We want a robot cat toy for children from three up: four legs, a face that lights up with a few expressions, and enough going on to film well. It should drive forward and back, turn, sit, do push-ups and dance, play songs, and react when you stroke its head. It works by radio from our existing 2.4 GHz handset, which is a separate job. We sell it online ourselves, about 100,000 a year, and every return costs us the margin on several sales. So it has to survive a courier's handling in its carton, and a half-metre fall off a sofa.

Standing, keep it within 230 mm long, 160 wide and 250 high, and under 750 g, so a small child can carry it. On floorboards and tiles it should manage at least 0.2 m/s. It runs for 50 minutes on one 3.7 V lithium-ion cell, which is what our shipping approval covers, and charges over ordinary USB-C. It must not run while it's charging. A parent must be able to change the cell with a normal screwdriver, a child must not, and no small parts may come loose when it's done. Dry indoor use only.

Children will abuse it. Assume a 90 N pull on the tail or an ear, a 50 N push on the tail, chest or any leg, and 1 N m of twist on the head. If someone bends the legs by hand, the drive must not break. It has to pass EN 71 and EN 62115. I'd like it landed in our warehouse for under 15 dollars, so please be careful with anything expensive. Suppliers and how it's made are up to you.

# The design

### What the cat has to carry and survive

At the 750 g limit the cat weighs 7.4 N. In a deep push-up one pair of legs carries about half of that, up to 85 mm ahead of its axis: 3.7 N x 85 mm = 0.31 N m. I rate each pair at 0.3 N m. The aim for the real mass is 600 g, which needs 0.25 N m.

A child's hand asks far more. A 50 N push at a paw makes 50 x 0.085 = 4.2 N m at the leg's axis, over ten times the motor's work. The drive therefore has to give way.

### Rolling instead of walking

A walking gait needs at least two driven joints a leg, so eight motors, and it is slow. Wheels in the front paws need two. The legs are then free for posing: shoulders move 80° forward and 30° back, hips 70° forward and 50° back from upright.

Each front wheel is 24 mm across, driven by a small brushed motor through three spur stages of 28:8, or 42.9:1. At 200 rpm that gives π x 24 x 200 / 60 = 251 mm/s. The rated 0.015 N m makes 1.25 N at each tyre.

The cat turns by driving its front wheels against each other. They stand 111 mm apart, which gives 0.14 N m. The rear rollers lie 99 mm behind and have to skid. With half of 5.9 N on them, hard acetal at a friction of 0.25 needs 0.07 N m. Rubber at 0.8 would need 0.23 N m, but the front tyres, with the other half of the weight, grip for only 0.8 x 2.95 N x 55 mm = 0.13 N m. So the front tyres are TPE and the rear rollers bare acetal.

### Two leg motors, not four

Separate motors would let each leg move alone, but they don't fit. A leg gearbox reaches 67 mm from its shaft toward the waist, and the axes are 87 mm apart, so two already pass side by side. Each is 18.2 mm thick. Four abreast need 73 mm, and the waist is 58 mm wide outside. The price also speaks against two more motors. Each pair therefore shares a steel cross shaft, and one gearbox design serves both ends.

A 130-size motor drives a worm and two spur stages: 25 x 41/9 x 37/8 = 527. Its 10,500 rpm becomes 20 rpm, or 120°/s. At the driver's 1 A limit it gives 3.1 mN m/A x 0.9 A x 527 x 0.36 efficiency = 0.53 N m. A plain spur train would be more efficient but would draw current to hold a pose. The worm's lead angle is 4.8°, below a friction angle at rest of about 8.5°, so it holds the cat with the motor off.

The gears are acetal. At 0.5 N m the output mesh carries 0.5 / 0.01295 = 39 N. With the 4.7 mm of face that stay in mesh while the clutch described next slips, module 0.7 and a form factor of 0.3, that is 40 MPa. Acetal yields at about 65 MPa; fatigue from repeated slips is still to be worked out.

### Letting a child win against the gears

The output gear is not fixed to its shaft. A spring presses its 20 pointed face teeth into a dog. As they ride over, the spring gives 40 N. With flanks 40° from the axis and a friction of 0.15, they slip at 40 / tan 31.5° x 7.45 mm = 0.49 N m. That is above the working torque and far below what a hand applies. A potentiometer on the shaft still knows the leg's angle after a slip.

Past the clutch, a sector on each acetal hub lands on ribs in the torso 5° beyond the range. The same sector lies behind the torso's wall and keeps the leg on.

### Knees that fold

Motors in the knees would add cost and wiring. The standing cat doesn't need them: its wheels touch the floor 17 to 19 mm ahead of the knees, so its weight presses each shank on to a stop. A torsion spring holds it there, at 121 N mm per radian x 33° = 0.07 N m. A knock from the front folds the knee by up to 45°.

A sideways push of 50 N on the ankle, 38 mm below the knee, makes 1.9 N m. Each shank half has its own lug, and the two lugs stand 9.9 mm apart, so each carries about 190 N on a 3 mm steel pin that is held at both ends.

### A face without a display

The face window is 56 x 38 mm. A colour display of that size would be among the dearest bought parts. A lamp matrix at 2 mm pitch needs 28 x 19 = 532 lamps and still can't draw a 0.9 mm whisker. Instead, three clear acrylic plates lie behind a smoked PC visor, each with one frosted face. Four lamps feed each plate through its edge, so twelve do the whole job. The price is that the faces are fixed.

The ear outlines are diffusing inserts lit from behind. Copper foil under the crown feels the stroke.

The head turns 40° each way by hand on a hollow post, held by a squeezed O-ring. At the stops, 1 N m at about 16.7 mm is 60 N.

### Cell, charging and wires

At a mean 0.6 A, 500 mAh lasts 0.83 h. A 14500 cell has that capacity. An 18650 would last longer, but it is some 15 mm longer too. The hatch is already 71 mm long in the 75 mm between the speaker's seat and the port board.

The slide switch gives the cell either to the toy or to the charger, so the cat can't run while it charges. The hatch's two screws have a waist and stay in it when undone.

The paw motors' wires run through a window in each front hub, down the thigh, outside a shroud round the knee spring and into the shank. Only the face's loom crosses between the torso's shells, with 100 mm to spare.

### Moulding 100,000 a year

That volume pays for steel tools, and the cost aim for few of them. Shells are ABS, 2 mm thick in head and torso and 1.6 mm in the legs, mostly with 1° of draft. Thighs, hubs, covers and domes are symmetric, so one tool serves left and right. Hubs and gears are acetal, because they slide. Cross shafts are sawn from drawn hexagon bar, and hubs and clutch press on without keys.

### Building and opening it

Gearboxes, legs and head are built as units. Speaker, boards and gearboxes go into the lower torso from above. The legs are pressed on, the front pair with its leads through the hubs, and everything is plugged in while the body is open. The upper shell, already carrying head and tail, closes it with six screws from below. The cell comes last. The same six screws open the body for service, but the caps over the legs' screws are glued and stay on.

### Check against the brief

- **Size:** met. About 200 x 141 x 217 mm standing, against 230 x 160 x 250; the ankle cushions set the width.
- **Mass:** not shown yet. The aim is 600 g against 750; the pieces have to be added up, and a cat weighed.
- **Speed and turning:** 0.25 m/s at the rated load, and a turn takes 0.07 N m of the 0.13 that the tyres grip for; to be tested on a nearly spent cell. It drives only near its standing pose. Sitting or in a push-up it rests on heels or toes.
- **Sitting, push-ups, dancing:** 0.25 N m needed, 0.3 rated; to be tested on a spent cell.
- **Expressions, songs, stroking, radio:** listed for the main and face boards, whose parts aren't in the model yet; to be laid out and tested.
- **50 minutes:** to be tested. It is just reached on paper, with no margin for an aged cell. Either the mean current must fall below 0.6 A, or the cell must hold more than 500 mAh.
- **One 3.7 V cell, USB-C, no running on charge:** met. The owner has to switch the toy off to charge it.
- **Cell change:** met with a small cross-head screwdriver, as both screws are captive. Without that tool a child can't open the hatch. The spare has to be a cell with the same thermistor, lead and plug.
- **90 N pulls:** to be tested. Straight along the tail's peg, 90 N / 35 mm² is 2.6 MPa at its groove, but a sideways pull bends it, and the stress at its root has to be calculated. The middle of each ear hangs on three bridges, 2 mm wide and 1 mm thick, and on its glued insert; these need a sum too.
- **50 N pushes and 1 N m twist:** to be tested. A leg forced on to its stops puts 4.2 N m / 12 mm = 350 N on them, shared by two hubs at best. Whether the ABS ribs bear that must be settled before release.
- **Legs bent by hand:** to be tested. The clutch guards the gears, but one leg has no clutch against its partner: the shaft yields near 6 N m, about 70 N at a paw. A 50 N push stays below that with 4.2 N m, but the acetal hubs' hexagon sockets have yet to be checked for it.
- **Courier and half-metre fall:** to be tested.
- **Dry use:** met as asked; there are no seals.
- **EN 71 and EN 62115:** to be tested.
- **15 dollars:** not costed, so open until parts, tools and freight are quoted. Shared leg motors, unpowered knees, fixed face plates and common tools serve it.

design.py (build123d, millimetres) builds the pieces and their assembly, and ends with product, the parts list, where each made piece names the folder of its shop programs. Its other words: bodies: what moves as one, the first standing still; joins: how the copies of a body hold; joints: a tree, each at 0 in the pose drawn; stops: copies that meet at the end of a range; couples: gears, screws, belts and cables; rolls: how it runs on the floor; springs: their two ends; cables: drawn only; order: each copy with the way it comes from, and how far; show: about six seconds of the product at work; along: threaded on before the wire is fixed; yearly: how many are made in a year; spec: the ratings, loads, sizes and flows of such a product; drives: what moves each axis. Part 1 of 3:

FILE: design.py
"""Robot cat toy: four legs on two geared cross shafts, sprung knees, two driven paw wheels and a lit face."""
import math
from bisect import bisect
from functools import cache
from itertools import accumulate

from build123d import *


# Mouldings
DRAFT, BOSS_DRAFT = 1, 0.7  # degrees
WALL = 2  # head and torso
THIN = 1.6  # legs and small housings
SCREW_D, PILOT_D, CLEAR_D, BOSS_D, WELL_D = 2.6, 2.1, 2.8, 5.4, 5.6  # tapping screws 2.6
SMALL_D, SMALL_PILOT, SMALL_CLEAR = 2, 1.6, 2.2  # tapping screws 2, where a boss is short
RUN = 0.12  # play of a gear or an axle in its bore
LEAD_IN = 0.3  # chamfer of seats and bores
SOCKET = 1  # a boss enters its well by this much

# Torso. Origin midway between the leg axes; x to the cat's left, y to its tail, z up
AXIS_Y = 43.5  # shoulder and hip axes
SEAM, SEAM_DIP, DIP_Y = -4, 4, (-69, -65, -22, -18)  # the seam drops beside the shoulders
CHEST = [(-80, 5, -6, 9), (-79, 11, -11, 14), (-77, 17, -16, 18), (-73, 24, -22, 22), (-67, 30, -28, 25), (-59, 34, -33, 28), (-50, 36.5, -35, 30),
         (-40, 37, -36, 31), (-28, 36.5, -36, 31), (-15, 34.5, -34, 30), (-3, 31, -32.5, 28), (7, 29, -30.5, 26.5)]  # y, half width, belly, back
RUMP = [(12, 32, -31, 29.5), (20, 33.5, -31, 32), (30, 35.5, -31, 35), (43, 36.5, -31, 37), (56, 35.5, -30, 36), (67, 32, -27, 32), (75, 26, -23, 26),
        (81, 18, -17, 18), (84, 11, -12, 11), (85, 5, -7, 4)]
BACK_FULL, BELLY_FULL = 2.6, 2.3  # 2 is an ellipse, more is fuller
FLANK, PAD_R = 37.4, 16.5  # flat pads under the thighs
JOURNAL_R, JOURNAL_END = 10.5, 31.3  # leg hubs in the torso's openings
STOP_R, STOP_HALF, STOP_OVER = 13, 68, 5  # the hub's stop sector: radius, half angle; it meets its ribs so far past the leg's range
TORSO_SCREWS = [(26.5, -54.5, 5, 14.5), (26, 31, 9, 18.5), (18, 70, 10, 19.5)]  # x, y, joint face, end of the pilot hole
MARKS = [((25.5, 16.5, 18.8), 1.6, 48), ((29.6, 17.5, 10.5), 2.4, 66)]  # dents on the rump: a point of the floor, width, slope
MARK_L = 3.2
DIMPLE_Y, DIMPLE_Z, DIMPLE_R, DIMPLE_SLOPE = -62, -30.3, (7, 5), 28  # oval dent under the chest
BADGE = [(-3.4, -13.2, 1.6), (3.4, -13.2, 1.6), (8.8, 0, 1.6), (6.6, 2.6, 1.6), (-6.6, 2.6, 1.6), (-8.8, 0, 1.6)]  # about the seam
BADGE_Y, BADGE_H, BADGE_LEAN, BADGE_WING = -75, 6.8, 14, (13, -6, 2.3)  # back, height at the seam, lean; wings behind the wall
HEART, HEART_TOP, TILE, TILE_PITCH = [(-1, 1), (-1.5, -0.5, 0.5, 1.5), (-1, 0, 1), (0,)], -1.6, (2.1, 1.6, 0.3), (2.6, 2.1)  # raised tiles on the badge, row by row
TAIL_ROOT = (60, 37)  # y, z
TAIL = [(0, 0, 6.5, 25), (4.4, 6.3, 7.3, 27), (8.1, 13, 7.9, 22), (11.4, 24.5, 8.4, 6), (10.3, 37, 7.8, -8), (9.8, 41, 6.7, -8), (9.4, 43.6, 4.4, -8), (9.2, 44.8, 1.6, -8)]  # setback, height, radius, lean
TAIL_PEG_R, TAIL_FLAT, TAIL_SOCKET, TAIL_PEG_L, TAIL_BORE = 5.2, 4.4, 8.5, 11.4, 4.4
TAIL_CLIP, TAIL_PINS = (8, 16, 1), [(11, 18), (10.3, 37)]  # DIN 6799: groove, outside, thickness
TAIL_DENT = (14.4, 25, 33, 1.3, 6.9)  # setback, from, to, radius, floor

# Inside the torso
CELL_D, CELL_L, CELL_Y = 14.4, 52, 5  # 14500 cell with its protection board
BAY_W, BAY_L, BAY_TOP = 15.4, 53.6, -13.2
PLUG_WINDOW, PLUG_WINDOW_AT = (6.4, 11), (3, 25.8)  # the cell's in-line plug, JST XH, is drawn out through it
HATCH_Z, HATCH_W, HATCH_SCREW, HATCH_SUNK, PAD_SIZE, PAD_T = -28.3, 20, (3.5, 31.5), 0.6, (12, 40), 2  # the pad is squeezed 35%
CAPTIVE_L, CAPTIVE_THREAD, CAPTIVE_WAIST, CAPTIVE_HOLE = 10, 4.5, 1.4, 1.7  # the hatch's screws: their thread is wider than its holes
SPEAKER_Y, SPEAKER_Z, CLAMP_X = -48.5, -27.5, 20
SPEAKER_D, SPEAKER_H, SPEAKER_RIM, SPEAKER_RIM_H, SPEAKER_TRAY, SPEAKER_FLOOR, SPEAKER_CUP, SPEAKER_VENT = 28, 5, 2, 0.6, 2.6, 22, 13.5, 2.2
SPEAKER_FOAM, SPEAKER_SQUEEZE, SPEAKER_SHEET = (28, 24, 1.5), 0.5, 0.5
SLOTS, SLOT_PITCH, SLOT_W, SLOT_L, SLOT_Y = 5, 3.6, 1.8, 13, -47
BOARD_T, BOARD_CORNER = 1.6, 2
MAIN_AT, MAIN_SIZE, MAIN_HOLES, MAIN_POST_D = (0, 41.5, 20), (42, 50), [(16.5, -20), (12, 22.2)], 4.4
MAIN_PLUGS = {"face": (6.5, -14), "right paw": (4.5, -8.6), "hip motor": (5, -2.6), "shoulder motor": (5, 4.4), "speaker": (16, -11), "left paw": (16, -5.5),
              "shoulder sensor": (15.5, 0), "hip sensor": (15.5, 5.5)}  # upright sockets on top, whose pins lie beside the hip's gearbox
MAIN_SUPPLY, MAIN_SUPPLY_PITCH = (15.5, 14), 4.6  # the supply's two cores are soldered in from below
PORT_AT, PORT_SIZE, PORT_HOLES, PORT_PLUGS = (0, 51.3, -20.8), (44, 19), [(-18, 0), (18, 0)], {"cell": (8.5, 5.5), "supply": (8.5, -5.5)}
SWITCH_X, SWITCH_BODY, SWITCH_LEVER, SWITCH_TRAVEL, SWITCH_PINS, SWITCH_HOLE = -6.5, (12.7, 6.9, 8), (4, 3, 4), 4, 4.7, 1.6
USB_X, USB_SHELL, USB_MOUTH = 7.5, (8.94, 3.16, 9.25), (8.34, 2.56, 6.2)  # USB-C receptacle, upright
USB_RECESS = (13, 7.2, 0.15)  # it takes the largest USB-C overmould, 12.35 x 6.5; the socket stands so far out of its floor

# Head. Origin on the neck axis between the side discs; X to the left, Y up the neck, Z forward
HEAD_AT, NECK_TILT = (0, -64.3, 65.7), 14
HEAD_TURN, NECK_RANGE = -17, 40
HEAD_X, CROWN, CHIN, FACE, NAPE, HEAD_FULL = 53, 50.5, 44, 51, 45, 2.3
HEAD_SIDE, HEAD_FOOT = 50.8, 38.5  # flats under the side discs and over the collar
VISOR = (41, 10, 39, -24, 2.25, 3)  # half width, widest at, top, bottom, fullness above and below
VISOR_LAP, VISOR_FLANGE, VISOR_TAB = 1.7, 1.3, (3.5, -26, 34.2)  # gate tab: half width, end, underside
EAR = [(50.4, 17), (48.3, 44), (41.4, 64), (38.4, 67), (34.8, 65.4), (25.2, 56.6), (14.5, 44), (24, 22)]  # outer edge, tip, inner edge, root
EAR_FACE, EAR_LEAN = (22, 49, 9.6), (0.19, 0.17)  # a point of the ear's face, and its slopes
EAR_ROOT, EAR_DEEP = (34, 33), 27
INSERT = [(47.9, 26.4), (45.3, 47), (38.2, 64.3), (29.4, 57.4), (21.4, 48.6), (36.5, 41.3)]  # corners and the middles of its three arcs
CROSS_AT, CROSS_L, CROSS_W, CROSS_TURN = (35.7, 51), 9, 1.9, 24
INSERT_BAND, CROSS_H = 1.9, 0.3
EAR_LED, INSERT_SEAT, INSERT_LEDGE, EAR_BRIDGE = (35, 38, 0.5), 1, 0.3, 2
DISC_R, DISC_TOP_R, DISC_H, DISC_AHEAD, DISC_WINDOW, DISC_SPOKE = 17.3, 14, 5.6, 3, (6.6, 10.2), 2.6
DISC_NECK, DISC_FLANGE_R, DISC_SEAT = [(0, 0, 11.6), (-12, 0, 1.2)], 13.8, -2.3  # keyed neck in the head's seam
DISC_UNDER, DECK_T = 2.6, 3.4  # underside of the side ring's spokes; the deck under the neck post
COLLAR_R, COLLAR_TOP_R, COLLAR_H = 27.8, 26.6, 6.7
COLLAR_TAB, COLLAR_TAB_LEAN = (6, 3.4, 4), 22  # half widths at the root and at the tip, length
NECK_R, NECK_FLAT, NECK_LAND_R, NECK_FLANGE_R, NECK_FLANGE_T, NECK_SCREW = 12, 11, 16.5, 19, 2.2, 7.8
NECK_SLOT = [(0, -2.5, 3), (0, 2.5, 3)]  # it passes the loom's plug, 9.25 x 3.2
NECK_RING, NECK_GRIP, NECK_STOP_R, NECK_STOP_W = (24, 2), 3.7, 14.4, 4  # friction O-ring, room for it and the head's foot, stop
FRAME_Z, FRAME_DEEP, FACE_Y, FACE_SIZE, FACE_CORNER, FRAME_WALL = 12, 17, 5, (63, 54), 14, 1.4  # the box that holds the face plates
PLATE_THICK, PLATE_GAP, PLATE_PIPS, FIGURE_DEEP = 1.8, 0.3, [(-28.7, 8), (28.7, 8), (0, 29.3)], 0.3  # three clear plates, lit from the edge
GUIDE_W, GUIDE_PITCH, GUIDE_END, LAMP_PITCH = 34, 3.6, 1.4, 8.5  # each plate's leg reaches back to a row of four lamps
FRAME_SCREWS = [(-27, -27, 21), (27, -27, 21), (0, 43.6, 19)]  # x, y, end of the pilot hole
HEAD_SCREWS, HEAD_JOINT = [(36, -10), (36, 16), (-36, 16), (-36, -10)], 2.4
EYE_X, EYE_Y, EYE_R, NOSE_Y, LIP_Y, MOUTH_Y, MOUTH_R, LINE_W, BOLD_W = 17, 13, 10, 12, 8, -4.5, 5.5, 0.9, 2
WHISKERS, BLUSH, SPARK_AT = [((19.5, -0.5), (24.5, -1)), ((19, -2.7), (23.5, -5))], (13, 2.2, 2.6), (-20.5, 24.5)  # blush: X, Y, pitch
FACE_BOARD, FACE_BOARD_Z, FACE_HOLES = (54, 56), 7.4, [(x, y) for x in (-23, 23) for y in (-19, 19)]
FACE_PLUGS = {"loom": (0, -6), "left ear": (21, 10), "right ear": (-21, 10), "foil": (0, 22)}
MASK_T, MASK_WINDOW, MASK_Y = 1, (56, 38, 9), 9.8
FOIL = (18, 1, 9.5, 0.15)  # touch foil: half width, from, to, thickness

# Legs. X to the tail, Y up, Z outward; angles from plumb, positive when the paw goes back
THIGH_X, THIGH_R, THIGH_H, THIGH_RISE, THIGH_FULL = 38, 18.4, 22, 0.1, 2.8
THIGH_HEM, THIGH_HEM_W, KNEE_W = 20.7, 14.6, 11.2  # lower edge of the thigh, half widths there and at the knee
FORE, HIND = 30.5, 27.5  # axis to knee
POSE = {FORE: (-13, 5), HIND: (16, -27)}  # thigh angle, and the shank's angle to the thigh
LEG_RANGES = [-80, 30], [-49, 71]  # shoulders; hips, which stand upright at 21
DOME_T, DOME_GAP, DOME_HEM, DOME_BAND = 1.45, 0.1, 12.7, 4.6
DOME_SEAT, DOME_FLOOR, DOME_TOP, DOME_HUB_R, CAP_R, CAP_TOP = 22.6, 23.9, 26, 6.8, 5, 27.3
OVALS, OVAL_AT, OVAL_R, OVAL_DEEP, DOTS, DOT_AT, DOT_R = (-62, 0, 62), 11.8, (2.2, 2.8), 0.45, (-128, 128), 11.6, 1.2
HUB_SQUARE, HUB_END, HUB_GRIP, HUB_WIRE, HUB_WINDOW = 9, 20, 11, 7.05, (5.4, 3.9)  # the window passes the paw lead's plug, 4.25 x 3.2
FORK_Z, FORK_SLOT = 8, (1, 3.5)  # a slotted rib in the thigh holds the paw's lead
THIGH_SCREWS, COVER_SEAT = [(-6.4, -13.4), (6.4, -13.4)], 2.3
BLOCK_Z, BLOCK_TOP, BLOCK_R, BLOCK_W = 3.5, 20.2, 9.7, 11
KNEE_RIBS, KNEE_RIB_L, KNEE_PANEL_L, KNEE_SEAM = (0.6, 3), 6.4, 5, 0.15  # on the block's front and back, about its seam
KNEE_BOSS_R, KNEE_BOSS_Z, KNEE_FOLD = 5.2, 26.6, 45
KNEE_PIN, LUG_W, LUG_T, LUG_DEEP, LUG_HUB_R, POST_AT, POST_R = (3, 20), 9, 2.6, {1: 7.5, -1: 5}, 2.9, 8, 1.5  # each half of the shank has a lug, the spring lies between them
LUG_FLARE, BUTTRESS_Y, SLEEVE_SPLIT = 6.4, 3.5, 2  # the lugs widen to the rear by twice this angle; the stops are solid up to here; the lugs' sleeves meet
KNEE_ROOM, SHROUD, KNEE_NOTCH, LEAD_GRIP = 6.9, (4.5, 5.5, -85, 45), 17, (1.9, 0.8)  # the paw's lead runs outside a shroud round the spring, and is gripped in a notch
KNEE_WIRE, KNEE_COIL_R, KNEE_PITCH, KNEE_TURNS, KNEE_LEG, KNEE_PRELOAD = 1.1, 3.75, 1.15, 5, 6.8, 33
SHANK_Z, SOLE, SHANK_FULL = 12.5, -53, 2.15  # parting plane from the thigh's inner face
SHANK = [(-55, -31, 6, 15), (-50, -31, 11.5, 17), (-45, -30, 15, 17.8), (-34, -28.3, 18.5, 17.8), (-22, -25, 19, 16.4), (-11, -19.5, 16, 13.6), (2, -11, 11, 10)]  # Y, front, back, half width
HEEL_X, HEEL_RISE = 0, 18  # the sole rises behind the wheel
SHANK_LIP, SHANK_HEEL = (-30, 7), (28, -14)  # the top edge, each side of the knee's socket
ANKLE_AT, ANKLE_R, ANKLE_RIM, ANKLE_TOP = (-3, -38), 10.5, 17.9, 20
ARROW, ARROW_FLOOR = [(1.6, -18.6, 0.4), (3.4, -13.8, 0.4), (-0.6, -13.8, 0.4)], (-16, 14.1, 15)  # dent: outline; Y, Z and slope of its floor
SHANK_SCREWS, SHANK_JOINT, SHANK_PILOT = [(-15.3, -18), (10.5, -29)], 2, 9.3
PLATE_POSTS = [(8.5, -38), (-18.6, -32.4)]
TOES = [(0, -26.6, 7.2, 8.8, 15.6), (7, -23.6, 8, 8.4, 13.6)]  # Z, X, half width, half length, height
TOE_SEAM = (0.4, 0.3)  # groove down the middle toe: width, depth
TOE_PEG = (-47, 3, -27.5)  # Y, diameter, inner end
AXLE_AT, WHEEL_R, RIM_R, WHEEL_Z, WHEEL_W = (-8.5, -45.5), 12, 9.5, 1.4, 7
GUARD_R, GUARD_T, BLISTER_R = 12.6, 1.1, 7.65  # the wheel's well and its wall; the room for the axle gear in the sole

# Paw drive, 42.9 : 1
PAW_M, PAW_TEETH, PAW_SHIFT, PAW_LINE = 0.5, (8, 28), 0.45, (35, 125, 80)  # directions from the axle to the motor
PAW_PIN, AXLE, KNURL, RIM_RIBS, PIN_CAP = (1.5, 14), (2, 24), (12, 0.04), 10, 1
PAW_FACE, PAW_PINION_L, PAW_GEAR_Z, AXLE_GEAR_Z, PLATE_T = 2, 4.8, (-8.6, -11), (-4.8, -1.8), 1.5
PAW_MOTOR, PAW_MOTOR_BOSS, PAW_MOTOR_Z = (15.5, 12, 18.6, 1.5, 4.6), 4.8, -7  # can, flats, length, shaft, shaft length

# Leg gearbox, 527 : 1. X toward the waist, Y up, Z along the cross shaft
BOX_X, CASE_Z, CASE_WALL = 9.3, 7.6, 1.5
OUT_M, OUT_TEETH, MID_M, MID_TEETH, SHIFT, WORM_TEETH = 0.7, (8, 37), 0.5, (9, 41), 0.45, 25
MID_LINE, WORM_LINE, WORM_D, WORM_L = 20, -40, 6, 11
OUT_Z, MID_Z, WORM_WHEEL_Z, GEAR_PIN, GEAR_PIN_Z = (-2, 3.4), (3.8, 6.3), (-1.5, 1.5), (2, 16), -7
LEG_MOTOR, LEG_MOTOR_BOSS, MOTOR_U = (20.1, 15.1, 25, 2, 9), 6.1, 33  # size 130
SHAFT_AF, SHAFT_L, SHAFT_END_D, HEX_PRESS, HEX_GRIP = 5, 96, 4.4, 0.08, 6  # dog, collar and hubs are pressed on; the bar has no groove, and yields at 6 N m
CASE_JOURNAL, END_PLAY, SLEEVE_D, COLLAR_PILOT, CUP_R = 8.2, 0.25, 7.8, 4, 6.6
DOG_R, DOG_Z, DOG_T, DOG_TEETH, DOG_H, DOG_RAMP = (5.6, 9.3), 0.7, 1.8, 20, 1.2, 40  # the ramps lean so far from the axis
CLUTCH_SPRING = (1.2, 10.8, 3, 14, 10)  # wire, outside, coils, free and fitted length: 31 N, and 40 N as the teeth ride over
CASE_SCREWS, CASE_LUGS = [(-13.2, 13.2), (5.5, -17.7), (39, -8.2), (53, -8.2)], [(-20.5, -11, -9), (64, -4, 59)]  # lugs: X, underside, root
CASE_TAB, CASE_PILOT, LUG_H, SENSOR_Z, SENSOR_T, SENSOR_SCREW = 2, 6.8, 2.4, 14.8, 2.4, 9.5
BACKLASH = 0.1  # of the module, off each tooth


def toward(length, angle, start=(0, 0)):
    return start[0] + length * math.cos(math.radians(angle)), start[1] + length * math.sin(math.radians(angle))


def tan(angle):
    return math.tan(math.radians(angle))


MID_AT = toward(OUT_M * sum(OUT_TEETH) / 2, MID_LINE)
WORM_WHEEL_AT = toward(MID_M * sum(MID_TEETH) / 2, WORM_LINE, MID_AT)
MOTOR_V = WORM_WHEEL_AT[1] + (MID_M * WORM_TEETH + WORM_D) / 2
PAW_AXES = list(accumulate(PAW_LINE, lambda at, angle: toward(PAW_M * sum(PAW_TEETH) / 2, angle, at), initial=AXLE_AT))
BLOCK_FLOOR = SHANK_Z - LUG_DEEP[-1] - 0.2
LUG_ANGLE = -KNEE_FOLD / 2 - POSE[FORE][1]
DECK = HEAD_FOOT + COLLAR_H
NECK = Location(HEAD_AT, (90 + NECK_TILT, 0, 0))
SPRING_END = OUT_Z[0] - CLUTCH_SPRING[4]
CUP_FLOOR, RECESS_R = SPRING_END - THIN - END_PLAY, OUT_M * OUT_TEETH[1] / 2 - 3
CLUTCH_ENDS = CUP_FLOOR - CASE_WALL, CASE_Z + CASE_WALL
SPRING_SPREAD = math.degrees(math.acos((KNEE_COIL_R + KNEE_WIRE / 2 + POST_R) / POST_AT))
SPRING_WRAP = 180 - KNEE_FOLD / 2 - 2 * SPRING_SPREAD
SPRING_Z = LUG_T - LUG_DEEP[-1] + KNEE_WIRE / 2 + 0.1  # the knee spring's lower leg, from the shank's parting
PLATE_FLOOR = FRAME_Z + FRAME_DEEP - 0.05 - 3 * (PLATE_THICK + PLATE_GAP)
GUIDE_YS = [FACE_Y - FACE_SIZE[1] / 2 + FRAME_WALL + 0.1 + PLATE_THICK / 2 + k * GUIDE_PITCH for k in (2, 1, 0)]  # middles of the legs, from the rearmost plate


# ---------------------------------------------------------------- features that all mouldings share

def peg(at, tip, root, r, draft=DRAFT):
    """A round boss or core pin along Z: radius r at its tip, wider toward its root."""
    plane, long = Plane((*at[:2], tip), z_dir=(0, 0, root - tip)), abs(root - tip)
    return Solid.make_cone(r, r + long * tan(draft), long, plane) if draft else Solid.make_cylinder(r, long, plane)


def pin(at, z0, z1, d):
    return peg(at, z0, z1, d / 2, 0)


def bore(at, mouth, end, d, through=False):
    """A seat for a pin, with a lead-in at its mouth, and at its end too if it goes through."""
    long, r = abs(end - mouth), d / 2
    far = [(r, long - LEAD_IN), (r + LEAD_IN, long), (r + LEAD_IN, long + 0.1), (0, long + 0.1)] if through else [(r, long), (0, long)]
    return Plane((*at[:2], mouth), z_dir=(0, 0, end - mouth)) * turned((0, -0.1), (r + LEAD_IN, -0.1), (r + LEAD_IN, 0), (r, LEAD_IN), *far)


def turned(*profile):
    """A solid of revolution about Z, from its (r, z) corners."""
    return Solid.revolve(Face(Wire.make_polygon([(r, 0, z) for r, z in profile])), 360, Axis.Z)


def block(x0, x1, y0, y1, z0, z1):
    return Solid.make_box(abs(x1 - x0), abs(y1 - y0), abs(z1 - z0), Plane((min(x0, x1), min(y0, y1), min(z0, z1))))


def outline(corners, grow=0, z=0):
    """A closed line drawn anticlockwise round circles (x, y, r); a negative r is a hollow corner."""
    corners, lines = [(Vector(x, y, z), r + grow) for x, y, r in corners], []
    for (a, ra), (b, rb) in zip(corners, corners[1:] + corners[:1]):
        way = math.atan2((b - a).Y, (b - a).X) - math.acos((ra - rb) / (b - a).length)
        out = Vector(math.cos(way), math.sin(way))
        lines.append((a + out * ra, b + out * rb))
    edges = []
    for (p, q), (r, _) in zip(lines, lines[1:] + lines[:1]):
        edges += [Edge.make_line(p, q), Edge.make_tangent_arc(q, (q - p).normalized(), r)]
    return Wire(edges)


def pad(corners, tip, root, grow=0, draft=DRAFT):
    """A drafted prism along Z: the outline at its tip, wider toward its root."""
    if not draft:
        return Solid.extrude(Face(outline(corners, grow, tip)), (0, 0, root - tip))
    return Solid.make_loft([outline(corners, grow, tip), outline(corners, grow + abs(root - tip) * tan(draft), root)], True)


def oblong(x0, x1, y0, y1, r=1):
    return [(x0 + r, y0 + r, r), (x1 - r, y0 + r, r), (x1 - r, y1 - r, r), (x0 + r, y1 - r, r)]


def centred(width, length, r=1, at=(0, 0)):
    return oblong(at[0] - width / 2, at[0] + width / 2, at[1] - length / 2, at[1] + length / 2, r)


def sector(r, start, end, z0, z1):
    """A slice of a disc about Z, anticlockwise from start to end."""
    return Pos(0, 0, z0) * Rot(0, 0, start) * Solid.make_cylinder(r, z1 - z0, angle=end - start)


def frustum(x0, x1, y0, y1, side, draft=DRAFT, high=80):
    """A box that has these sides at Z = 0 and narrows toward that side of it; it trims drafted flats on a shell."""
    rims = [(z * side, z * tan(draft)) for z in (-20, high)]
    return Solid.make_loft([Wire.make_polygon([(x0 + d, y0 + d, z), (x1 - d, y0 + d, z), (x1 - d, y1 - d, z), (x0 + d, y1 - d, z)]) for z, d in rims], True)


def well(at, face, way, grow=0):
    """The hole that takes a screw's head from outside, down to a floor over the joint face."""
    return peg(at, face + way * (THIN - grow), face + way * 70, WELL_D / 2 + grow, BOSS_DRAFT)


def well_wall(at, face, way, root=None):
    return peg(at, face - way * SOCKET, face + way * 70 if root is None else root, WELL_D / 2 + 1.3, BOSS_DRAFT)


def well_holes(at, face, way):
    """Well, screw hole, and the socket that centres the other shell's boss."""
    return [well(at, face, way), pin(at, face - way, face + way * 3, CLEAR_D), peg(at, face, face - way * 2, BOSS_D / 2 + 0.15, 5)]


def boss(at, face, way, d=BOSS_D):
    return peg(at, face, face + way * 60, d / 2, BOSS_DRAFT)


def pilot(at, face, end, d=PILOT_D):
    """A cored hole, d across at its mouth in the face."""
    return peg(at, face - math.copysign(0.5, end - face), end, d / 2, -BOSS_DRAFT)


def both(places):
    return [(side * x, *rest) for x, *rest in places for side in (-1, 1)]


def arch(half, high, full, count=12):
    """Evenly spaced points over half a superellipse, leaning in by the draft, and the tangents at its feet."""
    lean, turns = tan(1.5 * DRAFT) * abs(high), [k * math.pi / 300 for k in range(301)]
    rise = [abs(math.sin(t)) ** (2 / full) if 0 < k < 300 else 0 for k, t in enumerate(turns)]
    fine = [Vector((half - lean * r) * math.copysign(abs(math.cos(t)) ** (2 / full), math.cos(t)), high * r) for t, r in zip(turns, rise)]
    run = [0, *accumulate((b - a).length for a, b in zip(fine, fine[1:]))]
    spots = [(bisect(run, s := run[-1] * k / count) - 1, s) for k in range(1, count)]
    points = [fine[0], *(fine[i] + (fine[i + 1] - fine[i]) * ((s - run[i]) / (run[i + 1] - run[i])) for i, s in spots), fine[-1]]
    return points, [Vector(-lean, way * high).normalized() * (run[-1] / count) for way in (1, -1)]


def section(foot, across, half, high, full):
    """A closed arch that stands on the point foot, spans the direction across and rises along Z."""
    points, ways = arch(half, high, full)
    turn = lambda p: Vector(across) * p.X + Vector(0, 0, p.Y)
    points = [Vector(foot) + turn(p) for p in points]
    return Wire([Edge.make_spline(points, [turn(w) for w in ways], parameters=list(range(len(points))), scale=False), Edge.make_line(points[-1], points[0])])


def even(rows, count):
    """Rows at even steps, on curves that pass through the given ones and never overshoot them."""
    steps = [math.hypot(b[0] - a[0], max(abs(v - u) for u, v in zip(a[1:], b[1:]))) for a, b in zip(rows, rows[1:])]
    rates = [[(v - u) / h for u, v in zip(a, b)] for a, b, h in zip(rows, rows[1:], steps)]
    slopes = [rates[0], *([2 * p * q / (p + q) if p * q > 0 else 0 for p, q in zip(a, b)] for a, b in zip(rates, rates[1:])), rates[-1]]
    out = []
    for i in range(count):
        s, k = i * sum(steps) / (count - 1), 0
        while k < len(steps) - 1 and s > steps[k]:
            s, k = s - steps[k], k + 1
        t, h = s / steps[k], steps[k]
        out.append([(1 + 2 * t) * (1 - t) ** 2 * a + t * (1 - t) ** 2 * h * p + t * t * (3 - 2 * t) * b + t * t * (t - 1) * h * q
                    for a, b, p, q in zip(rows[k], rows[k + 1], slopes[k], slopes[k + 1])])
    return out


def lofted(*runs):
    """One solid through runs of arches that stand on one plane; two runs that share an arch meet in a crease."""
    walls = [max(Solid.make_loft(run, len(run) == 2).faces(), key=lambda face: face.bounding_box().size.Z * (face.geom_type != GeomType.PLANE)) for run in runs]
    ends = [runs[0][0], runs[-1][-1]]
    level = lambda edges: [edge for edge in edges if abs(edge.position_at(0.5).Z - edge.position_at(0).Z) < 1e-4]
    foot = Wire.combine(level(edge for shape in walls + ends for edge in shape.edges()), 1e-4)[0]
    return Solid(Shell([*walls, *map(Face, ends), Face(foot)])).fix()


def one(shape):
    """The one solid that a boolean leaves."""
    return max(shape.solids(), key=lambda s: s.volume)


def right_hand(piece):
    return piece.mirror(Plane.YZ)


# ---------------------------------------------------------------- skins

@cache
def torso_skin(side, wall=0):
    """The upper (1) or lower (-1) half of the torso, wall under its surface; it runs a little past the seam."""
    rows, shrunk = CHEST + RUMP, []
    for k, (y, half, belly, back) in enumerate(rows):
        a, b = rows[max(k - 1, 0)], rows[min(k + 1, len(rows) - 1)]
        normal = Vector(b[1] - a[1], b[0] - a[0]).normalized() * wall
        shrunk.append((y + normal.X, half - normal.Y, back - normal.Y if side > 0 else belly + normal.Y))
    foot = (SEAM - SEAM_DIP if side > 0 else SEAM) - side * (1 + wall / 4)
    chest, rump = ([section((0, y, foot), (1, 0, 0), half, top - foot, BACK_FULL if side > 0 else BELLY_FULL) for y, half, top in even(part, 15)]
                   for part in (shrunk[:len(CHEST)], shrunk[len(CHEST):]))
    skin = lofted(chest, [chest[-1], rump[0]], rump)
    pads = [Pos(0, y, foot) * Rot(0, 0, 90) * Solid.extrude(Face(section((0, -FLANK - 2, 0), (1, 0, 0), PAD_R - wall, side * (PAD_R - wall) - foot, 2.4 if side > 0 else 2)), (0, 2 * FLANK + 4, 0))
            for y in (-AXIS_Y, AXIS_Y)]
    flats = Pos(0, 0, SEAM) * frustum(wall - FLANK, FLANK - wall, CHEST[0][0] + 0.1 + wall, RUMP[-1][0] - 0.1 - wall, side)
    skin = one(skin.fuse(*pads) & flats)
    return one(skin.cut(NECK * block(-50, 50, -DECK - wall, 20, -COLLAR_R - 8, 60))) if side > 0 else skin


def seam_prism(side):
    """All that lies above (1) or below (-1) the torso's seam."""
    line = [(-150, SEAM), *zip(DIP_Y, (SEAM, SEAM - SEAM_DIP, SEAM - SEAM_DIP, SEAM)), (150, SEAM), (150, side * 120), (-150, side * 120)]
    return Solid.extrude(Face(Wire.make_polygon([(-100, y, z) for y, z in line])), (200, 0, 0))


@cache
def skull(side, wall=0):
    """The front (1) or rear (-1) half of the head without its ears; a room runs a little past the seam."""
    points, _ = arch(HEAD_X - wall, CROWN, HEAD_FULL, 46)
    past, sections = wall / 2, []
    for p in points[2::3]:
        size = p.Y / CROWN
        sections.append(section((p.X, (CROWN - CHIN) / 2 * size, -side * past), (0, 1, 0), ((CROWN + CHIN) / 2 - wall) * size,
                                side * (((FACE if side > 0 else NAPE) - wall) * size + past), 2))
    return lofted(sections)


def ear_line(wall, z, size=1):
    """The left ear's outline, wall inside its edge, shrunk toward its root by size."""
    middle, root = sum((Vector(*EAR[k]) for k in (0, 3, 6)), Vector()) / 3, Vector(*EAR_ROOT)
    inset = [middle + (Vector(*p) - middle) * (1 - wall / 11) for p in EAR]
    *edge, foot = [root + (p - root) * size + Vector(0, 0, z) for p in inset]
    return Wire([Edge.make_spline(edge), Edge.make_line(edge[-1], foot), Edge.make_line(foot, edge[0])])


def ear_plane(depth=0):
    """The plane of the left ear's face, or one that lies depth behind it."""
    return Plane((*EAR_FACE[:2], EAR_FACE[2] - depth), x_dir=(1, 0, -EAR_LEAN[0]), z_dir=(*EAR_LEAN, 1))


def ear_slab(front, back):
    return ear_plane(front) * block(-90, 90, -90, 90, (front - back) * ear_plane().z_dir.Z, 0)


@cache
def head_skin(side, wall=0):
    """Half of the head with its ears and flats."""
    thin = wall * THIN / WALL
    if side > 0:
        ear = one(Solid.make_loft([ear_line(thin, -wall / 2), ear_line(thin, 20, 0.94)], True) & ear_slab(wall, 40))
    else:
        steps = [k / 6 for k in range(7)]
        ear = Solid.make_loft([ear_line(thin, wall / 2 - (EAR_DEEP - wall) * t, 1 - 0.12 * t - 0.7 * t * t) for t in steps])
    flats = frustum(wall - HEAD_SIDE, HEAD_SIDE - wall, wall - HEAD_FOOT, 90, side)
    return one(skull(side, wall).fuse(ear, right_hand(ear)) & flats)


def visor_points(grow):
    half, widest, top, bottom, *full = VISOR
    above, below = arch(half + grow, top - widest + grow, full[0])[0], arch(half + grow, bottom - widest - grow, full[1])[0]
    return [p + Vector(0, widest) for p in above + below[-2:0:-1]]


def ruled(*outlines):
    return Solid.make_loft([Wire([Edge.make_spline(points, periodic=True, parameters=list(range(len(points) + 1)))]) for points in outlines], True)


def visor_prism(grow=0, draft=0):
    return ruled(*([p + Vector(0, 0, z) for p in visor_points(grow - (z - FACE / 2) * tan(draft))] for z in (FRAME_Z + 2, FACE + 5)))


def visor_fan():
    """Rays from the middle of the head through the rim of the visor's flange, whose edge is thus square to the face, and the tab for its gate."""
    inside = skull(1, WALL)
    rim = [inside.find_intersection_points(Axis(p + Vector(0, 0, FACE), (0, 0, -1)))[0][0] for p in visor_points(VISOR_LAP)]
    half, end, under = VISOR_TAB
    tab = pad(oblong(-half, half, end, VISOR[3] + 1), under, FACE)
    return one(ruled(*([p * (z / p.Z) for p in rim] for z in (FRAME_Z + 2, FACE + 2))).fuse(tab))


@cache
def thigh_skin(length, wall=0):
    """A thigh from its inner face outward, with the tongue that runs down over the knee."""
    points, _ = arch(THIGH_R, THIGH_H, THIGH_FULL, 18)
    sections = []
    for p in points[:9]:
        size, rise = p.X / THIGH_R, p.Y / THIGH_H
        r, knee = (THIGH_R - wall) * size, (KNEE_W - wall) * size
        half = [toward(r, angle) for angle in (60, 30, 0)] + [((THIGH_HEM_W - wall) * size, -THIGH_HEM), toward(knee, -20, (0, -length)), toward(knee, -55, (0, -length))]
        ring = [(0, r), *half, (0, -length - knee), *[(-x, y) for x, y in reversed(half)]]
        line = [Vector(x, y, rise * (THIGH_H - wall - THIGH_RISE * y) - (1 - rise) * max(wall, 0) / 2) for x, y in ring]
        knots = list(accumulate([0, 1, 1, 1, 2.2, 1.4, 0.75, 0.75, 0.75, 0.75, 1.4, 2.2, 1, 1, 1]))
        sections.append(Wire([Edge.make_spline(line, periodic=True, parameters=knots)]))
    return Solid.make_loft(sections)


def below_hem(hem, top, lean=1):
    """What lies under a drafted edge across the thigh, up to Z = top."""
    line = [(-hem + 10 * lean * tan(2 * DRAFT), -10), (-hem - lean * top * tan(2 * DRAFT), top), (-90, top), (-90, -10)]
    return Solid.extrude(Face(Wire.make_polygon([(-60, y, z) for y, z in line])), (120, 0, 0))


@cache
def shank_loft(side, wall=0):
    rows = even([(y, front + wall * 1.05, back - wall * 1.05, half - wall * 1.05) for y, front, back, half in SHANK], 11)
    foot = -side * max(wall, 0) / 2
    return lofted([section(((front + back) / 2, y, foot), (1, 0, 0), (back - front) / 2, side * half - foot, SHANK_FULL) for y, front, back, half in rows])


@cache
def shank_skin(side, wall=0):
    """The outer (1) or inner (-1) half of the left shank, from the sole to the socket under the knee."""
    socket = BLOCK_R + 0.4
    top = [(*SHANK_LIP, 1), (*toward(socket + 2.6, -138), -2.5), (0, 0, socket), (*toward(socket + 2.6, -58), -2.5), (*SHANK_HEEL, 1), (0, 40, 1)]
    sole = frustum(-60, 60, SOLE + wall, 20, side) & Pos(HEEL_X, SOLE) * Rot(0, 0, HEEL_RISE) * frustum(-60, 60, wall, 90, side)
    return one((shank_loft(side, wall) & sole).cut(pad(top, -side * 3, side * 25, wall)))


# ---------------------------------------------------------------- torso

def torso_screws():
    return [((x, y), face, end) for x, y, face, end in both(TORSO_SCREWS)]


def hub_notches(side):
    """Openings for the leg hubs: an arch in the upper shell, a saddle in the lower."""
    line = [(0, 0, JOURNAL_R + 0.15), (side * 20, 0, JOURNAL_R + 0.65)]
    return [Pos(0, y, 0) * Rot(0, 90, 0) * pad(line, hand * (JOURNAL_END - 0.2), hand * 50, 0, 0) for y in (-AXIS_Y, AXIS_Y) for hand in (-1, 1)]


BADGE_AT = Location((0, BADGE_Y, SEAM), (90, 0, 0))


def badge_notch():
    return BADGE_AT * pad(BADGE, -0.5, 12, 0.1, 0)


def rump_marks():
    marks = []
    for (x, y, z), width, slope in MARKS:
        floor = Plane((x, y, z), x_dir=(0, 1, 0), z_dir=(tan(slope), -0.3, 1))
        marks.append(one(pad(centred(width, MARK_L, 0.4, (x, y)), z - 6, z + 12) & floor * block(-20, 20, -20, 20, 0, 20)))
    return marks + [right_hand(mark) for mark in marks]


def tail_socket(grow=0):
    """A hole with one flat; with grow, the tube round it."""
    foot, r = TAIL_ROOT[1] - TAIL_SOCKET - (not grow), TAIL_PEG_R + 0.05 + grow
    if grow:
        return peg((0, TAIL_ROOT[0]), foot, 50, r)
    return one(peg((0, TAIL_ROOT[0]), foot, 50, r, BOSS_DRAFT) & pad(oblong(-10, 10, TAIL_ROOT[0] - TAIL_FLAT - 0.05, 80), foot, 50, 0, BOSS_DRAFT))


def neck_holes():
    """Upright holes in the deck, for the neck post's spigot and its screws."""
    place = lambda x: tuple((NECK * Pos(x, -DECK - DECK_T / 2, 0)).position)
    return [Pos(place(0)) * pad(NECK_SLOT, -5, 5, 1.6, 0), *(Pos(place(x)) * pin((0, 0), -5, 5, 3.6) for x in (-NECK_SCREW, NECK_SCREW))]


def main_holes():
    return [(MAIN_AT[0] + x, MAIN_AT[1] + y) for x, y in MAIN_HOLES]


def make_upper_torso_shell():
    tail_seat = Plane((0, *TAIL_ROOT), x_dir=(1, 0, 0), z_dir=(0, tan(TAIL[0][3]), 1))
    bosses = [boss(at, face, 1) for at, face, _ in torso_screws()]
    under_neck = (NECK * Pos(0, -DECK - DECK_T)).position
    deck = one(peg(tuple(under_neck), under_neck.Z - 6, under_neck.Z + 12, NECK_LAND_R) & NECK * block(-30, 30, -DECK - DECK_T, 0, -30, 30))
    with BuildPart() as shell:
        add(one(torso_skin(1) & seam_prism(1)))
        add(one(peg((0, TAIL_ROOT[0]), TAIL_ROOT[1] + 4, TAIL_ROOT[1] - 9, TAIL[0][2] - 0.6, 8).cut(tail_seat * block(-20, 20, -20, 20, 0, 20))))
        add(torso_skin(1, WALL).cut(*bosses, deck, tail_socket(WALL)), mode=Mode.SUBTRACT)
        add([pilot(at, face, end) for at, face, end in torso_screws()], mode=Mode.SUBTRACT)
        add([tail_socket(), *neck_holes()], mode=Mode.SUBTRACT)
        add([*hub_notches(1), badge_notch(), *rump_marks()], mode=Mode.SUBTRACT)
    return shell.part


def cell_bay(grow=0):
    """The bay, the recess for its hatch, and the two pilot holes, each behind a room into which its screw's thread backs out."""
    free, end = HATCH_Z + CAPTIVE_THREAD, HATCH_Z + CAPTIVE_L - 0.3
    holes = [peg(at, end + grow, HATCH_Z - 0.5, SMALL_D / 2 + grow, BOSS_DRAFT) if grow else pilot(at, free, end, SMALL_PILOT).fuse(peg(at, free, HATCH_Z - 0.5, SMALL_CLEAR / 2, BOSS_DRAFT))
             for at in hatch_screws()]
    return [pad(centred(BAY_W, BAY_L, 1.5, (0, CELL_Y)), BAY_TOP + grow, -45, grow), pad(hatch_line(), HATCH_Z + grow, -45, grow + 0.2), *holes]


def hatch_line():
    return centred(HATCH_W, 2 * HATCH_SCREW[1] + 8, 4, (0, CELL_Y))


def hatch_screws():
    return [(side * HATCH_SCREW[0], CELL_Y + side * HATCH_SCREW[1]) for side in (-1, 1)]


def case_seats():
    """Bosses under the gearboxes' lugs."""
    return [((side * BOX_X, side * (u - AXIS_Y)), v) for side in (1, -1) for u, v, _ in CASE_LUGS]


def port_holes():
    return [(PORT_AT[0] + x, PORT_AT[1] + y) for x, y in PORT_HOLES]


def belly_windows():
    """Sound slots, and the windows of the switch and the charging socket."""
    slots = [pad(centred(SLOT_W, SLOT_L, 0.8, ((k - SLOTS // 2) * SLOT_PITCH, SLOT_Y)), -30, -40, 0, 0) for k in range(SLOTS)]
    return slots + [pad(centred(size[0] + 0.6, size[1] + 0.6, r, (x, PORT_AT[1])), -25, -35, 0, 0) for x, size, r in ((SWITCH_X, SWITCH_BODY, 0.4), (USB_X, USB_SHELL, 1.5))]


def usb_recess():
    long, wide, proud = USB_RECESS
    return pad(centred(long, wide, 1.5, (USB_X, PORT_AT[1])), PORT_AT[2] - USB_SHELL[2] + proud, -35)


def leg_stops(outer, foot):
    """Ribs beside the hubs, out to x = outer; a hub's sector lands on them if its leg is forced past its range."""
    ribs = []
    for y, length, (forward, back) in zip((-AXIS_Y, AXIS_Y), (FORE, HIND), LEG_RANGES):
        ends = [90 + POSE[length][0] + angle + side * (STOP_HALF + STOP_OVER) for side, angle in ((-1, forward), (1, back))]
        swept = Plane((0, y, 0), x_dir=(0, 1, 0), z_dir=(1, 0, 0)) * sector(2 * STOP_R, *ends, 0, 50)
        for side, end in zip((1, -1), ends):
            across, up = toward(STOP_R - 1.1, end)
            span = sorted((y + across + side * 1.4, y + across - side * (1.5 + abs(up) / 7)))
            inner = min([JOURNAL_END, *(x + WELL_D / 2 + 0.5 for x, at, *_ in TORSO_SCREWS if span[0] < at < span[1])])  # one rib joins a screw's well
            ribs.append(one(pad(oblong(inner, outer, *span, 0.3), 0.5, foot, 0, BOSS_DRAFT).cut(swept)))
    return ribs + [right_hand(rib) for rib in ribs]


def torso_wells(root=None):
    walls = [well_wall((-x, y), face, -1, root) for x, y, face, _ in TORSO_SCREWS]
    return walls + [right_hand(wall) for wall in walls]


def make_lower_torso_shell():
    clamp_z, clamps = SPEAKER_Z + SPEAKER_H, both([(CLAMP_X, SPEAKER_Y)])
    wing_x, _, wing_t = BADGE_WING
    seat = peg((0, SPEAKER_Y), SPEAKER_Z + 1.5, -40, SPEAKER_D / 2 + 1.4).cut(pin((0, SPEAKER_Y), SPEAKER_Z, 0, SPEAKER_D + 0.3), peg((0, SPEAKER_Y), -40, 0, SPEAKER_D / 2 - 1.3))
    inside = [*torso_wells(), *cell_bay(1.3), seat, *(boss(at, clamp_z, -1) for at in clamps),
              *(boss(at, top, -1) for at, top in case_seats()), *(boss(at, PORT_AT[2], -1) for at in port_holes()), *leg_stops(FLANK, -30),
              *(peg(at, MAIN_AT[2], -40, MAIN_POST_D / 2, BOSS_DRAFT) for at in main_holes()),
              pad(oblong(-wing_x, wing_x, BADGE_Y - 9, BADGE_Y - 0.25), SEAM + 2, -30, 0, BOSS_DRAFT),  # land in front of the badge's wings
              *(pad(centred(wide, long, 0.4, (x, BADGE_Y + wing_t + y)), top, -30, 0, BOSS_DRAFT)  # ribs behind them, and their braces
                for x in (1.2 - wing_x, wing_x - 1.2) for wide, long, y, top in ((1.5, 5.3, 2.8, SEAM - 0.5), (1.3, 8.5, 6.75, CASE_LUGS[0][1] - 0.4)))]
    floor = Plane((0, DIMPLE_Y, DIMPLE_Z), x_dir=(1, 0, 0), z_dir=(0, tan(DIMPLE_SLOPE), 1))
    dimple = pad([(side * (DIMPLE_R[0] - DIMPLE_R[1]), DIMPLE_Y, DIMPLE_R[1]) for side in (-1, 1)], -20, -40) & floor * block(-20, 20, -20, 20, 0, -20)
    with BuildPart() as shell:
        add(one(torso_skin(-1) & seam_prism(-1)))
        add(torso_skin(-1, WALL).cut(*inside), mode=Mode.SUBTRACT)
        add(torso_wells(SEAM - SEAM_DIP - 2))
        add([peg(at, top, top - 6, BOSS_D / 2, BOSS_DRAFT) for at, top in case_seats() if top >= SEAM])
        add([peg(at, MAIN_AT[2], SEAM - 2, MAIN_POST_D / 2, BOSS_DRAFT) for at in main_holes()])
        add([rib for rib in leg_stops(FLANK - WALL - 0.3, SEAM - SEAM_DIP - 2) if rib.bounding_box().max.Z > SEAM - SEAM_DIP])
        add([hole for at, face, _ in torso_screws() for hole in well_holes(at, face, -1)], mode=Mode.SUBTRACT)
        add([*cell_bay(), pad(centred(*PLUG_WINDOW, 0.6, PLUG_WINDOW_AT), BAY_TOP - 1, BAY_TOP + 3, 0, 0), *belly_windows(), usb_recess()], mode=Mode.SUBTRACT)
        add([*(pilot(at, clamp_z, clamp_z - 7) for at in clamps), *(pilot(at, PORT_AT[2], PORT_AT[2] - 5.2, SMALL_PILOT) for at in port_holes()),
             *(pilot(at, top, top - (12 if top < SEAM else 7)) for at, top in case_seats()), *(pilot(at, MAIN_AT[2], MAIN_AT[2] - 6, SMALL_PILOT) for at in main_holes())], mode=Mode.SUBTRACT)
        add([*hub_notches(-1), badge_notch(), one(dimple)], mode=Mode.SUBTRACT)
    return shell.part


def badge_face(depth=0):
    return Plane((0, 0, BADGE_H - depth), x_dir=(1, 0, 0), z_dir=(0, -tan(BADGE_LEAN), 1))


def make_badge():
    wing_x, wing_y, wing_t = BADGE_WING
    above = lambda depth: badge_face(depth) * block(-30, 30, -30, 30, 0, 20)
    on_face = lambda depth, grow: Wire(outline(BADGE, grow).project_to_shape(Face.make_rect(80, 80, badge_face(depth)), direction=(0, 0, 1))[0])
    with BuildPart() as badge:
        add(one(pad(BADGE, 12, 0, -0.2).cut(above(1.2))))
        add(Solid.make_loft([on_face(1.2, -0.25), on_face(0, -1.1)], True))  # bevelled frame
        add(pad(oblong(-wing_x, wing_x, wing_y, -0.2), 0, -wing_t, 0, 0))
        add(one(pad([(x * 0.78, (y + 4) * 0.78 - 4, 0.6) for x, y, _ in BADGE], 0, 12) & above(0.5)), mode=Mode.SUBTRACT)  # sunk panel
        add([one(pad(centred(*TILE[:2], 0.2, (x * TILE_PITCH[0], HEART_TOP - k * TILE_PITCH[1])), 12, 0, 0, 0).cut(above(0.5 - TILE[2]))) for k, row in enumerate(HEART) for x in row])
        add(one(pad(BADGE, 12, -3, -1.55).cut(above(2))), mode=Mode.SUBTRACT)
    return badge.part


def pad_pocket(grow=0):
    return pad(centred(*PAD_SIZE, 2, (0, CELL_Y)), -HATCH_SUNK - grow, 1, 0.2 + grow)


def make_cell_hatch():
    with BuildPart() as hatch:
        add(pad(hatch_line(), -THIN, 0, -0.05))
        add([pad_pocket(), *(peg(at, HATCH_SUNK - THIN, -3, SMALL_D + 0.2) for at in hatch_screws())], mode=Mode.SUBTRACT)
        with Locations(*hatch_screws()):
            Hole(CAPTIVE_HOLE / 2)
    return hatch.part


def make_cell_pad():
    with BuildPart() as foam:
        with BuildSketch():
            RectangleRounded(*PAD_SIZE, 2)
        extrude(amount=PAD_T)
    return foam.part

def make_speaker_clamp():
    """A bridge whose ring presses the speaker's rim on its seat, through a foam ring."""
    ring = (0, 0, SPEAKER_D / 2)
    with BuildPart() as clamp:
        add(pad([(-CLAMP_X, 0, 3.2), ring, (CLAMP_X, 0, 3.2), ring], THIN, 0, 0, 0))
        add(peg((0, 0), SPEAKER_RIM_H + SPEAKER_SHEET + SPEAKER_FOAM[2] - SPEAKER_SQUEEZE - SPEAKER_H, 0, SPEAKER_D / 2 - 0.2))
        add(peg((0, 0), -5, 2, SPEAKER_D / 2 - 1.7, -BOSS_DRAFT), mode=Mode.SUBTRACT)
        with Locations((-CLAMP_X, 0), (CLAMP_X, 0)):
            Hole(CLEAR_D / 2)
    return clamp.part


def tail_skin(wall=0):
    rows = TAIL if not wall else [(1.3, 2, *TAIL[0][2:]), *TAIL[1:-2], (TAIL[-2][0], TAIL[-1][1] - wall - 0.2, wall + 1.6, TAIL[-1][3])]
    return lofted([section((x, y, -wall / 3), (*toward(1, -lean), 0), r - wall, r - wall * 2 / 3, 2) for x, y, r, lean in even(rows, 14)])


def tail_bore(grow=0):
    return Rot(90, 0, 0) * pin((0, 0), -4, TAIL_PEG_L - THIN + grow, TAIL_BORE + 2 * grow)


def tail_half(pinned):
    """The socket and an E-clip under it both close round the two halves of the peg."""
    x, y0, y1, r, floor = TAIL_DENT
    dent = pad([(x, y0, r), (x - 0.2, y1, r)], 0, 12) & Plane((x, 0, floor), x_dir=(0, 1, 0), z_dir=(0.45, 0, 1)) * block(-60, 60, -20, 20, 0, 20)
    groove, under, end = TAIL_CLIP[0] / 2, TAIL_SOCKET + TAIL_CLIP[2] + 0.05, TAIL_PEG_L
    root = turned((0, -2.4), (TAIL_PEG_R, -2.4), (TAIL_PEG_R, TAIL_SOCKET - 0.1), (groove, TAIL_SOCKET - 0.05), (groove, under), (TAIL_PEG_R, under + 0.03), (TAIL_PEG_R, end - 0.5),
                  (TAIL_PEG_R - 0.5, end), (0, end))
    with BuildPart() as half:
        add(tail_skin())
        add(one(Rot(90, 0, 0) * root & pad(oblong(-TAIL_FLAT, 10, -20, 10), 0, 10, 0, -DRAFT)))
        add(tail_skin(THIN).cut(*(boss(at, 0, 1, 4) for at in TAIL_PINS)), mode=Mode.SUBTRACT)
        add([one(dent), tail_bore()], mode=Mode.SUBTRACT)
        add([pin(at, -2.5, 1, 2) if pinned else pin(at, -1, 4, 2.1) for at in TAIL_PINS], mode=Mode.ADD if pinned else Mode.SUBTRACT)
    return half.part


def make_left_tail_half():
    return tail_half(False)


def make_right_tail_half():
    return right_hand(tail_half(True))


# ---------------------------------------------------------------- head

def insert_prism(inset=0):
    """The left ear insert's outline, inset from its edge, drawn out along Z."""
    p = [Vector(*q, -10) for q in INSERT + INSERT[:1]]
    line = Wire([Edge.make_three_point_arc(*p[k:k + 3]) for k in (0, 2, 4)])
    face = Face(line.offset_2d(-inset, Kind.INTERSECTION) if inset else line)
    return Solid.extrude(face.fillet_2d(max(0.7 - inset, 0.4), face.vertices()), (0, 0, 40))


def ear_openings():
    """The groove for the left ear's glowing outline. It is open to the lamp, but for three bridges that carry the unlit middle."""
    middle = insert_prism(INSERT_BAND)
    bridges = [pad([(*CROSS_AT, EAR_BRIDGE / 2), (*(1.4 * b - 0.4 * a for a, b in zip(CROSS_AT, at)), EAR_BRIDGE / 2)], -10, 30, 0, 0) for at in INSERT[1::2]]
    return [one((insert_prism() & ear_slab(-1, INSERT_SEAT)).cut(middle)), *(insert_prism(INSERT_LEDGE) & ear_slab(0, WALL + 0.3)).cut(middle, *bridges).solids()]


def ear_cross():
    bars = [Pos(*CROSS_AT) * Rot(0, 0, CROSS_TURN + turn) * pad(centred(CROSS_L, CROSS_W, 0.6), -5, 20, 0, 0) for turn in (0, 90)]
    return one(bars[0].fuse(bars[1]) & ear_slab(-CROSS_H, 0.5))


def led_cradle():
    """A notched rib at the ear's root; the LED shines up into the white hollow behind the outline."""
    x, y, z = EAR_LED
    rib = pad(oblong(x - 3, x + 3, y + 1.1, y + 2.7, 0.4), z - 1.5, 12, 0, BOSS_DRAFT).cut(ear_slab(-20, WALL / 2))
    return one(rib.cut(Plane((x, y, z), x_dir=(0, 0, -1), z_dir=(0, 1, 0)) * pad([(0, 0, 1.53), (3, 0, 1.7)], 0, 5, 0, 0)))


def seam_notches(side):
    """Half holes for the neck post and the two side discs."""
    line = DISC_NECK if side < 0 else [DISC_NECK[0], (-10, 0, DISC_NECK[0][2] + 0.2)]
    disc = Pos(0, 0, DISC_AHEAD) * Rot(0, -90, 0) * pad(line, HEAD_SIDE - 4, HEAD_SIDE + 4, 0.15, 0)
    return [disc, right_hand(disc), Rot(90, 0, 0) * pin((0, 0), HEAD_FOOT - 4, HEAD_FOOT + 2, 2 * NECK_R + 0.3)]


def make_front_head_shell():
    both_ears = lambda *features: [*features, *map(right_hand, features)]
    with BuildPart() as shell:
        add(head_skin(1))
        add(head_skin(1, WALL).cut(*(boss(at, FRAME_Z, 1) for at in FRAME_SCREWS)), mode=Mode.SUBTRACT)
        add([visor_prism(0.1), *seam_notches(1), *(pilot(at, FRAME_Z, at[2]) for at in FRAME_SCREWS)], mode=Mode.SUBTRACT)
        add(both_ears(ear_cross(), led_cradle()))
        add(both_ears(*ear_openings()), mode=Mode.SUBTRACT)
    return shell.part


def make_rear_head_shell():
    stop = pad(oblong(-NECK_STOP_W / 2, NECK_STOP_W / 2, -HEAD_FOOT - 5, -HEAD_FOOT + NECK_GRIP + NECK_FLANGE_T, 0.3), -NECK_STOP_R - 0.3, -60, 0, BOSS_DRAFT)
    with BuildPart() as shell:
        add(head_skin(-1))
        add(head_skin(-1, WALL).cut(stop, *(well_wall(at, HEAD_JOINT, -1) for at in HEAD_SCREWS)), mode=Mode.SUBTRACT)
        add([well_wall(at, HEAD_JOINT, -1, -2) for at in HEAD_SCREWS])
        add([*seam_notches(-1), *(hole for at in HEAD_SCREWS for hole in well_holes(at, HEAD_JOINT, -1))], mode=Mode.SUBTRACT)
    return shell.part


def make_visor():
    with BuildPart() as visor:
        add(one(skull(1) & visor_prism(0, BOSS_DRAFT)))
        add(one(skull(1, WALL + 0.05) & visor_fan()))  # flange behind the face
        add(skull(1, WALL + VISOR_FLANGE), mode=Mode.SUBTRACT)
    return visor.part


def make_left_ear_insert():
    """The ear's glowing outline."""
    with BuildPart() as insert:
        add(one(insert_prism(0.06) & ear_slab(-0.4, INSERT_SEAT)))
        add(insert_prism(INSERT_BAND - 0.06), mode=Mode.SUBTRACT)
    return insert.part


def make_right_ear_insert():
    return right_hand(make_left_ear_insert())


def disc_windows(z0, z1, play=0):
    ring = pin((0, 0), z0, z1, 2 * (DISC_WINDOW[1] - play)).cut(pin((0, 0), z0, z1, 2 * (DISC_WINDOW[0] + play)))
    return ring.cut(block(-20, 20, -DISC_SPOKE / 2 - play, DISC_SPOKE / 2 + play, z0, z1)).solids()


def make_side_ring():
    with BuildPart() as ring:
        with BuildSketch(Plane.XZ):
            with BuildLine():
                Polyline((DISC_TOP_R + 0.3, 3.2), (DISC_TOP_R, DISC_H - 0.8), (DISC_TOP_R - 0.8, DISC_H), (DISC_WINDOW[1] + 1, DISC_H), (DISC_WINDOW[1] + 0.5, DISC_H - 0.5),
                         (0, DISC_H - 0.2), (0, DISC_UNDER), (DISC_TOP_R - 1.3, DISC_UNDER), (DISC_TOP_R - 1, 1.9), (DISC_R - 1.8, 0.9), (DISC_R - 1.6, 0), (DISC_R, 0))
                ThreePointArc((DISC_R, 0), (DISC_R - 0.8, 2.1), (DISC_TOP_R + 0.3, 3.2))
            make_face()
        revolve(axis=Axis.Z)
        add(peg((0, 0), -0.8, DISC_UNDER, BOSS_D / 2))
        add([pilot((0, 0), -0.8, DISC_H - 1.3, SMALL_PILOT), *disc_windows(DISC_UNDER - 0.5, DISC_H + 1)], mode=Mode.SUBTRACT)
    return ring.part


def make_side_centre():
    top, flange = DISC_UNDER - 0.1, -WALL - 0.35
    with BuildPart() as centre:
        add(pad(DISC_NECK, 0.5, flange, -0.05))
        add([peg((0, 0), top, 0, DISC_NECK[0][2] - 0.2), pin((0, 0), flange - 1.4, flange, 2 * DISC_FLANGE_R), *disc_windows(top, DISC_H - 0.6, 0.15)])
        add(one(peg((0, 0), top - 1.4, -5, DISC_WINDOW[1] - 0.3).cut(peg((0, 0), DISC_SEAT, top, BOSS_D / 2 + 1.4))), mode=Mode.SUBTRACT)
        add([peg((0, 0), -0.8, top + 1, BOSS_D / 2 + 0.15), pin((0, 0), -5, 0, SMALL_CLEAR)], mode=Mode.SUBTRACT)
    return centre.part


def face_line():
    return centred(*FACE_SIZE, FACE_CORNER, (0, FACE_Y))


def face_holes():
    return [(x, FACE_Y + y) for x, y in FACE_HOLES]


def plate_recess():
    return pad(face_line(), PLATE_FLOOR, FRAME_Z + FRAME_DEEP + 1, -FRAME_WALL, BOSS_DRAFT)


def make_light_frame():
    """A black box for the face plates; its slots keep each row of lamps to its own plate."""
    back, front = FRAME_Z - THIN, FRAME_Z + FRAME_DEEP
    left, right, top = [(x, y, 3) for x, y, _ in FRAME_SCREWS]
    posts, corners = [(x, y, 3.4) for x, y in HEAD_SCREWS], [(x, y, r + 1) for x, y, r in face_line()[2:]]
    slots = [centred(GUIDE_W + 0.5, PLATE_THICK + 0.3, 0.3, (0, y)) for y in GUIDE_YS]
    comb = pad(oblong(-GUIDE_W / 2, GUIDE_W / 2, GUIDE_YS[2] - PLATE_THICK / 2, GUIDE_YS[0] + PLATE_THICK / 2, 0.3), FACE_BOARD_Z + 0.2, PLATE_FLOOR - 0.5, FRAME_WALL, BOSS_DRAFT)
    with BuildPart() as frame:
        add(pad([left, right, *posts[:2], corners[0], top, corners[1], *posts[2:]], back, FRAME_Z, 0, 0))
        add(pad(face_line(), front, FRAME_Z, 0, BOSS_DRAFT))
        add([plate_recess(), pad(face_line(), PLATE_FLOOR - THIN, back - 1, -THIN, BOSS_DRAFT)], mode=Mode.SUBTRACT)
        add([comb, *(peg(at, HEAD_JOINT, back, BOSS_D / 2, BOSS_DRAFT) for at in HEAD_SCREWS), *(peg(at, FACE_BOARD_Z, PLATE_FLOOR - 0.5, 2.1, BOSS_DRAFT) for at in face_holes())])
        add([pad(slot, FACE_BOARD_Z, PLATE_FLOOR + 1, 0, BOSS_DRAFT) for slot in slots], mode=Mode.SUBTRACT)
        add([*(pilot(at, HEAD_JOINT, FRAME_Z - 0.5) for at in HEAD_SCREWS), *(pilot(at, FACE_BOARD_Z, FRAME_Z + 1.5, SMALL_PILOT) for at in face_holes())], mode=Mode.SUBTRACT)
        add([pin(at, 0, 20, CLEAR_D) for at in FRAME_SCREWS], mode=Mode.SUBTRACT)
    return frame.part


def stroke(width, *points):
    """A line of a face with round ends: straight through two points, an arc through three."""
    path = Edge.make_line(*points) if len(points) == 2 else Edge.make_three_point_arc(*points)
    return Face(Wire([path]).offset_2d(width / 2))


def strokes(width, *points):
    """A line and its mirror image."""
    return [stroke(width, *((side * x, y) for x, y in points)) for side in (-1, 1)]


def spot_of(at, r):
    return Face(Wire.make_circle(r, Plane(at)))
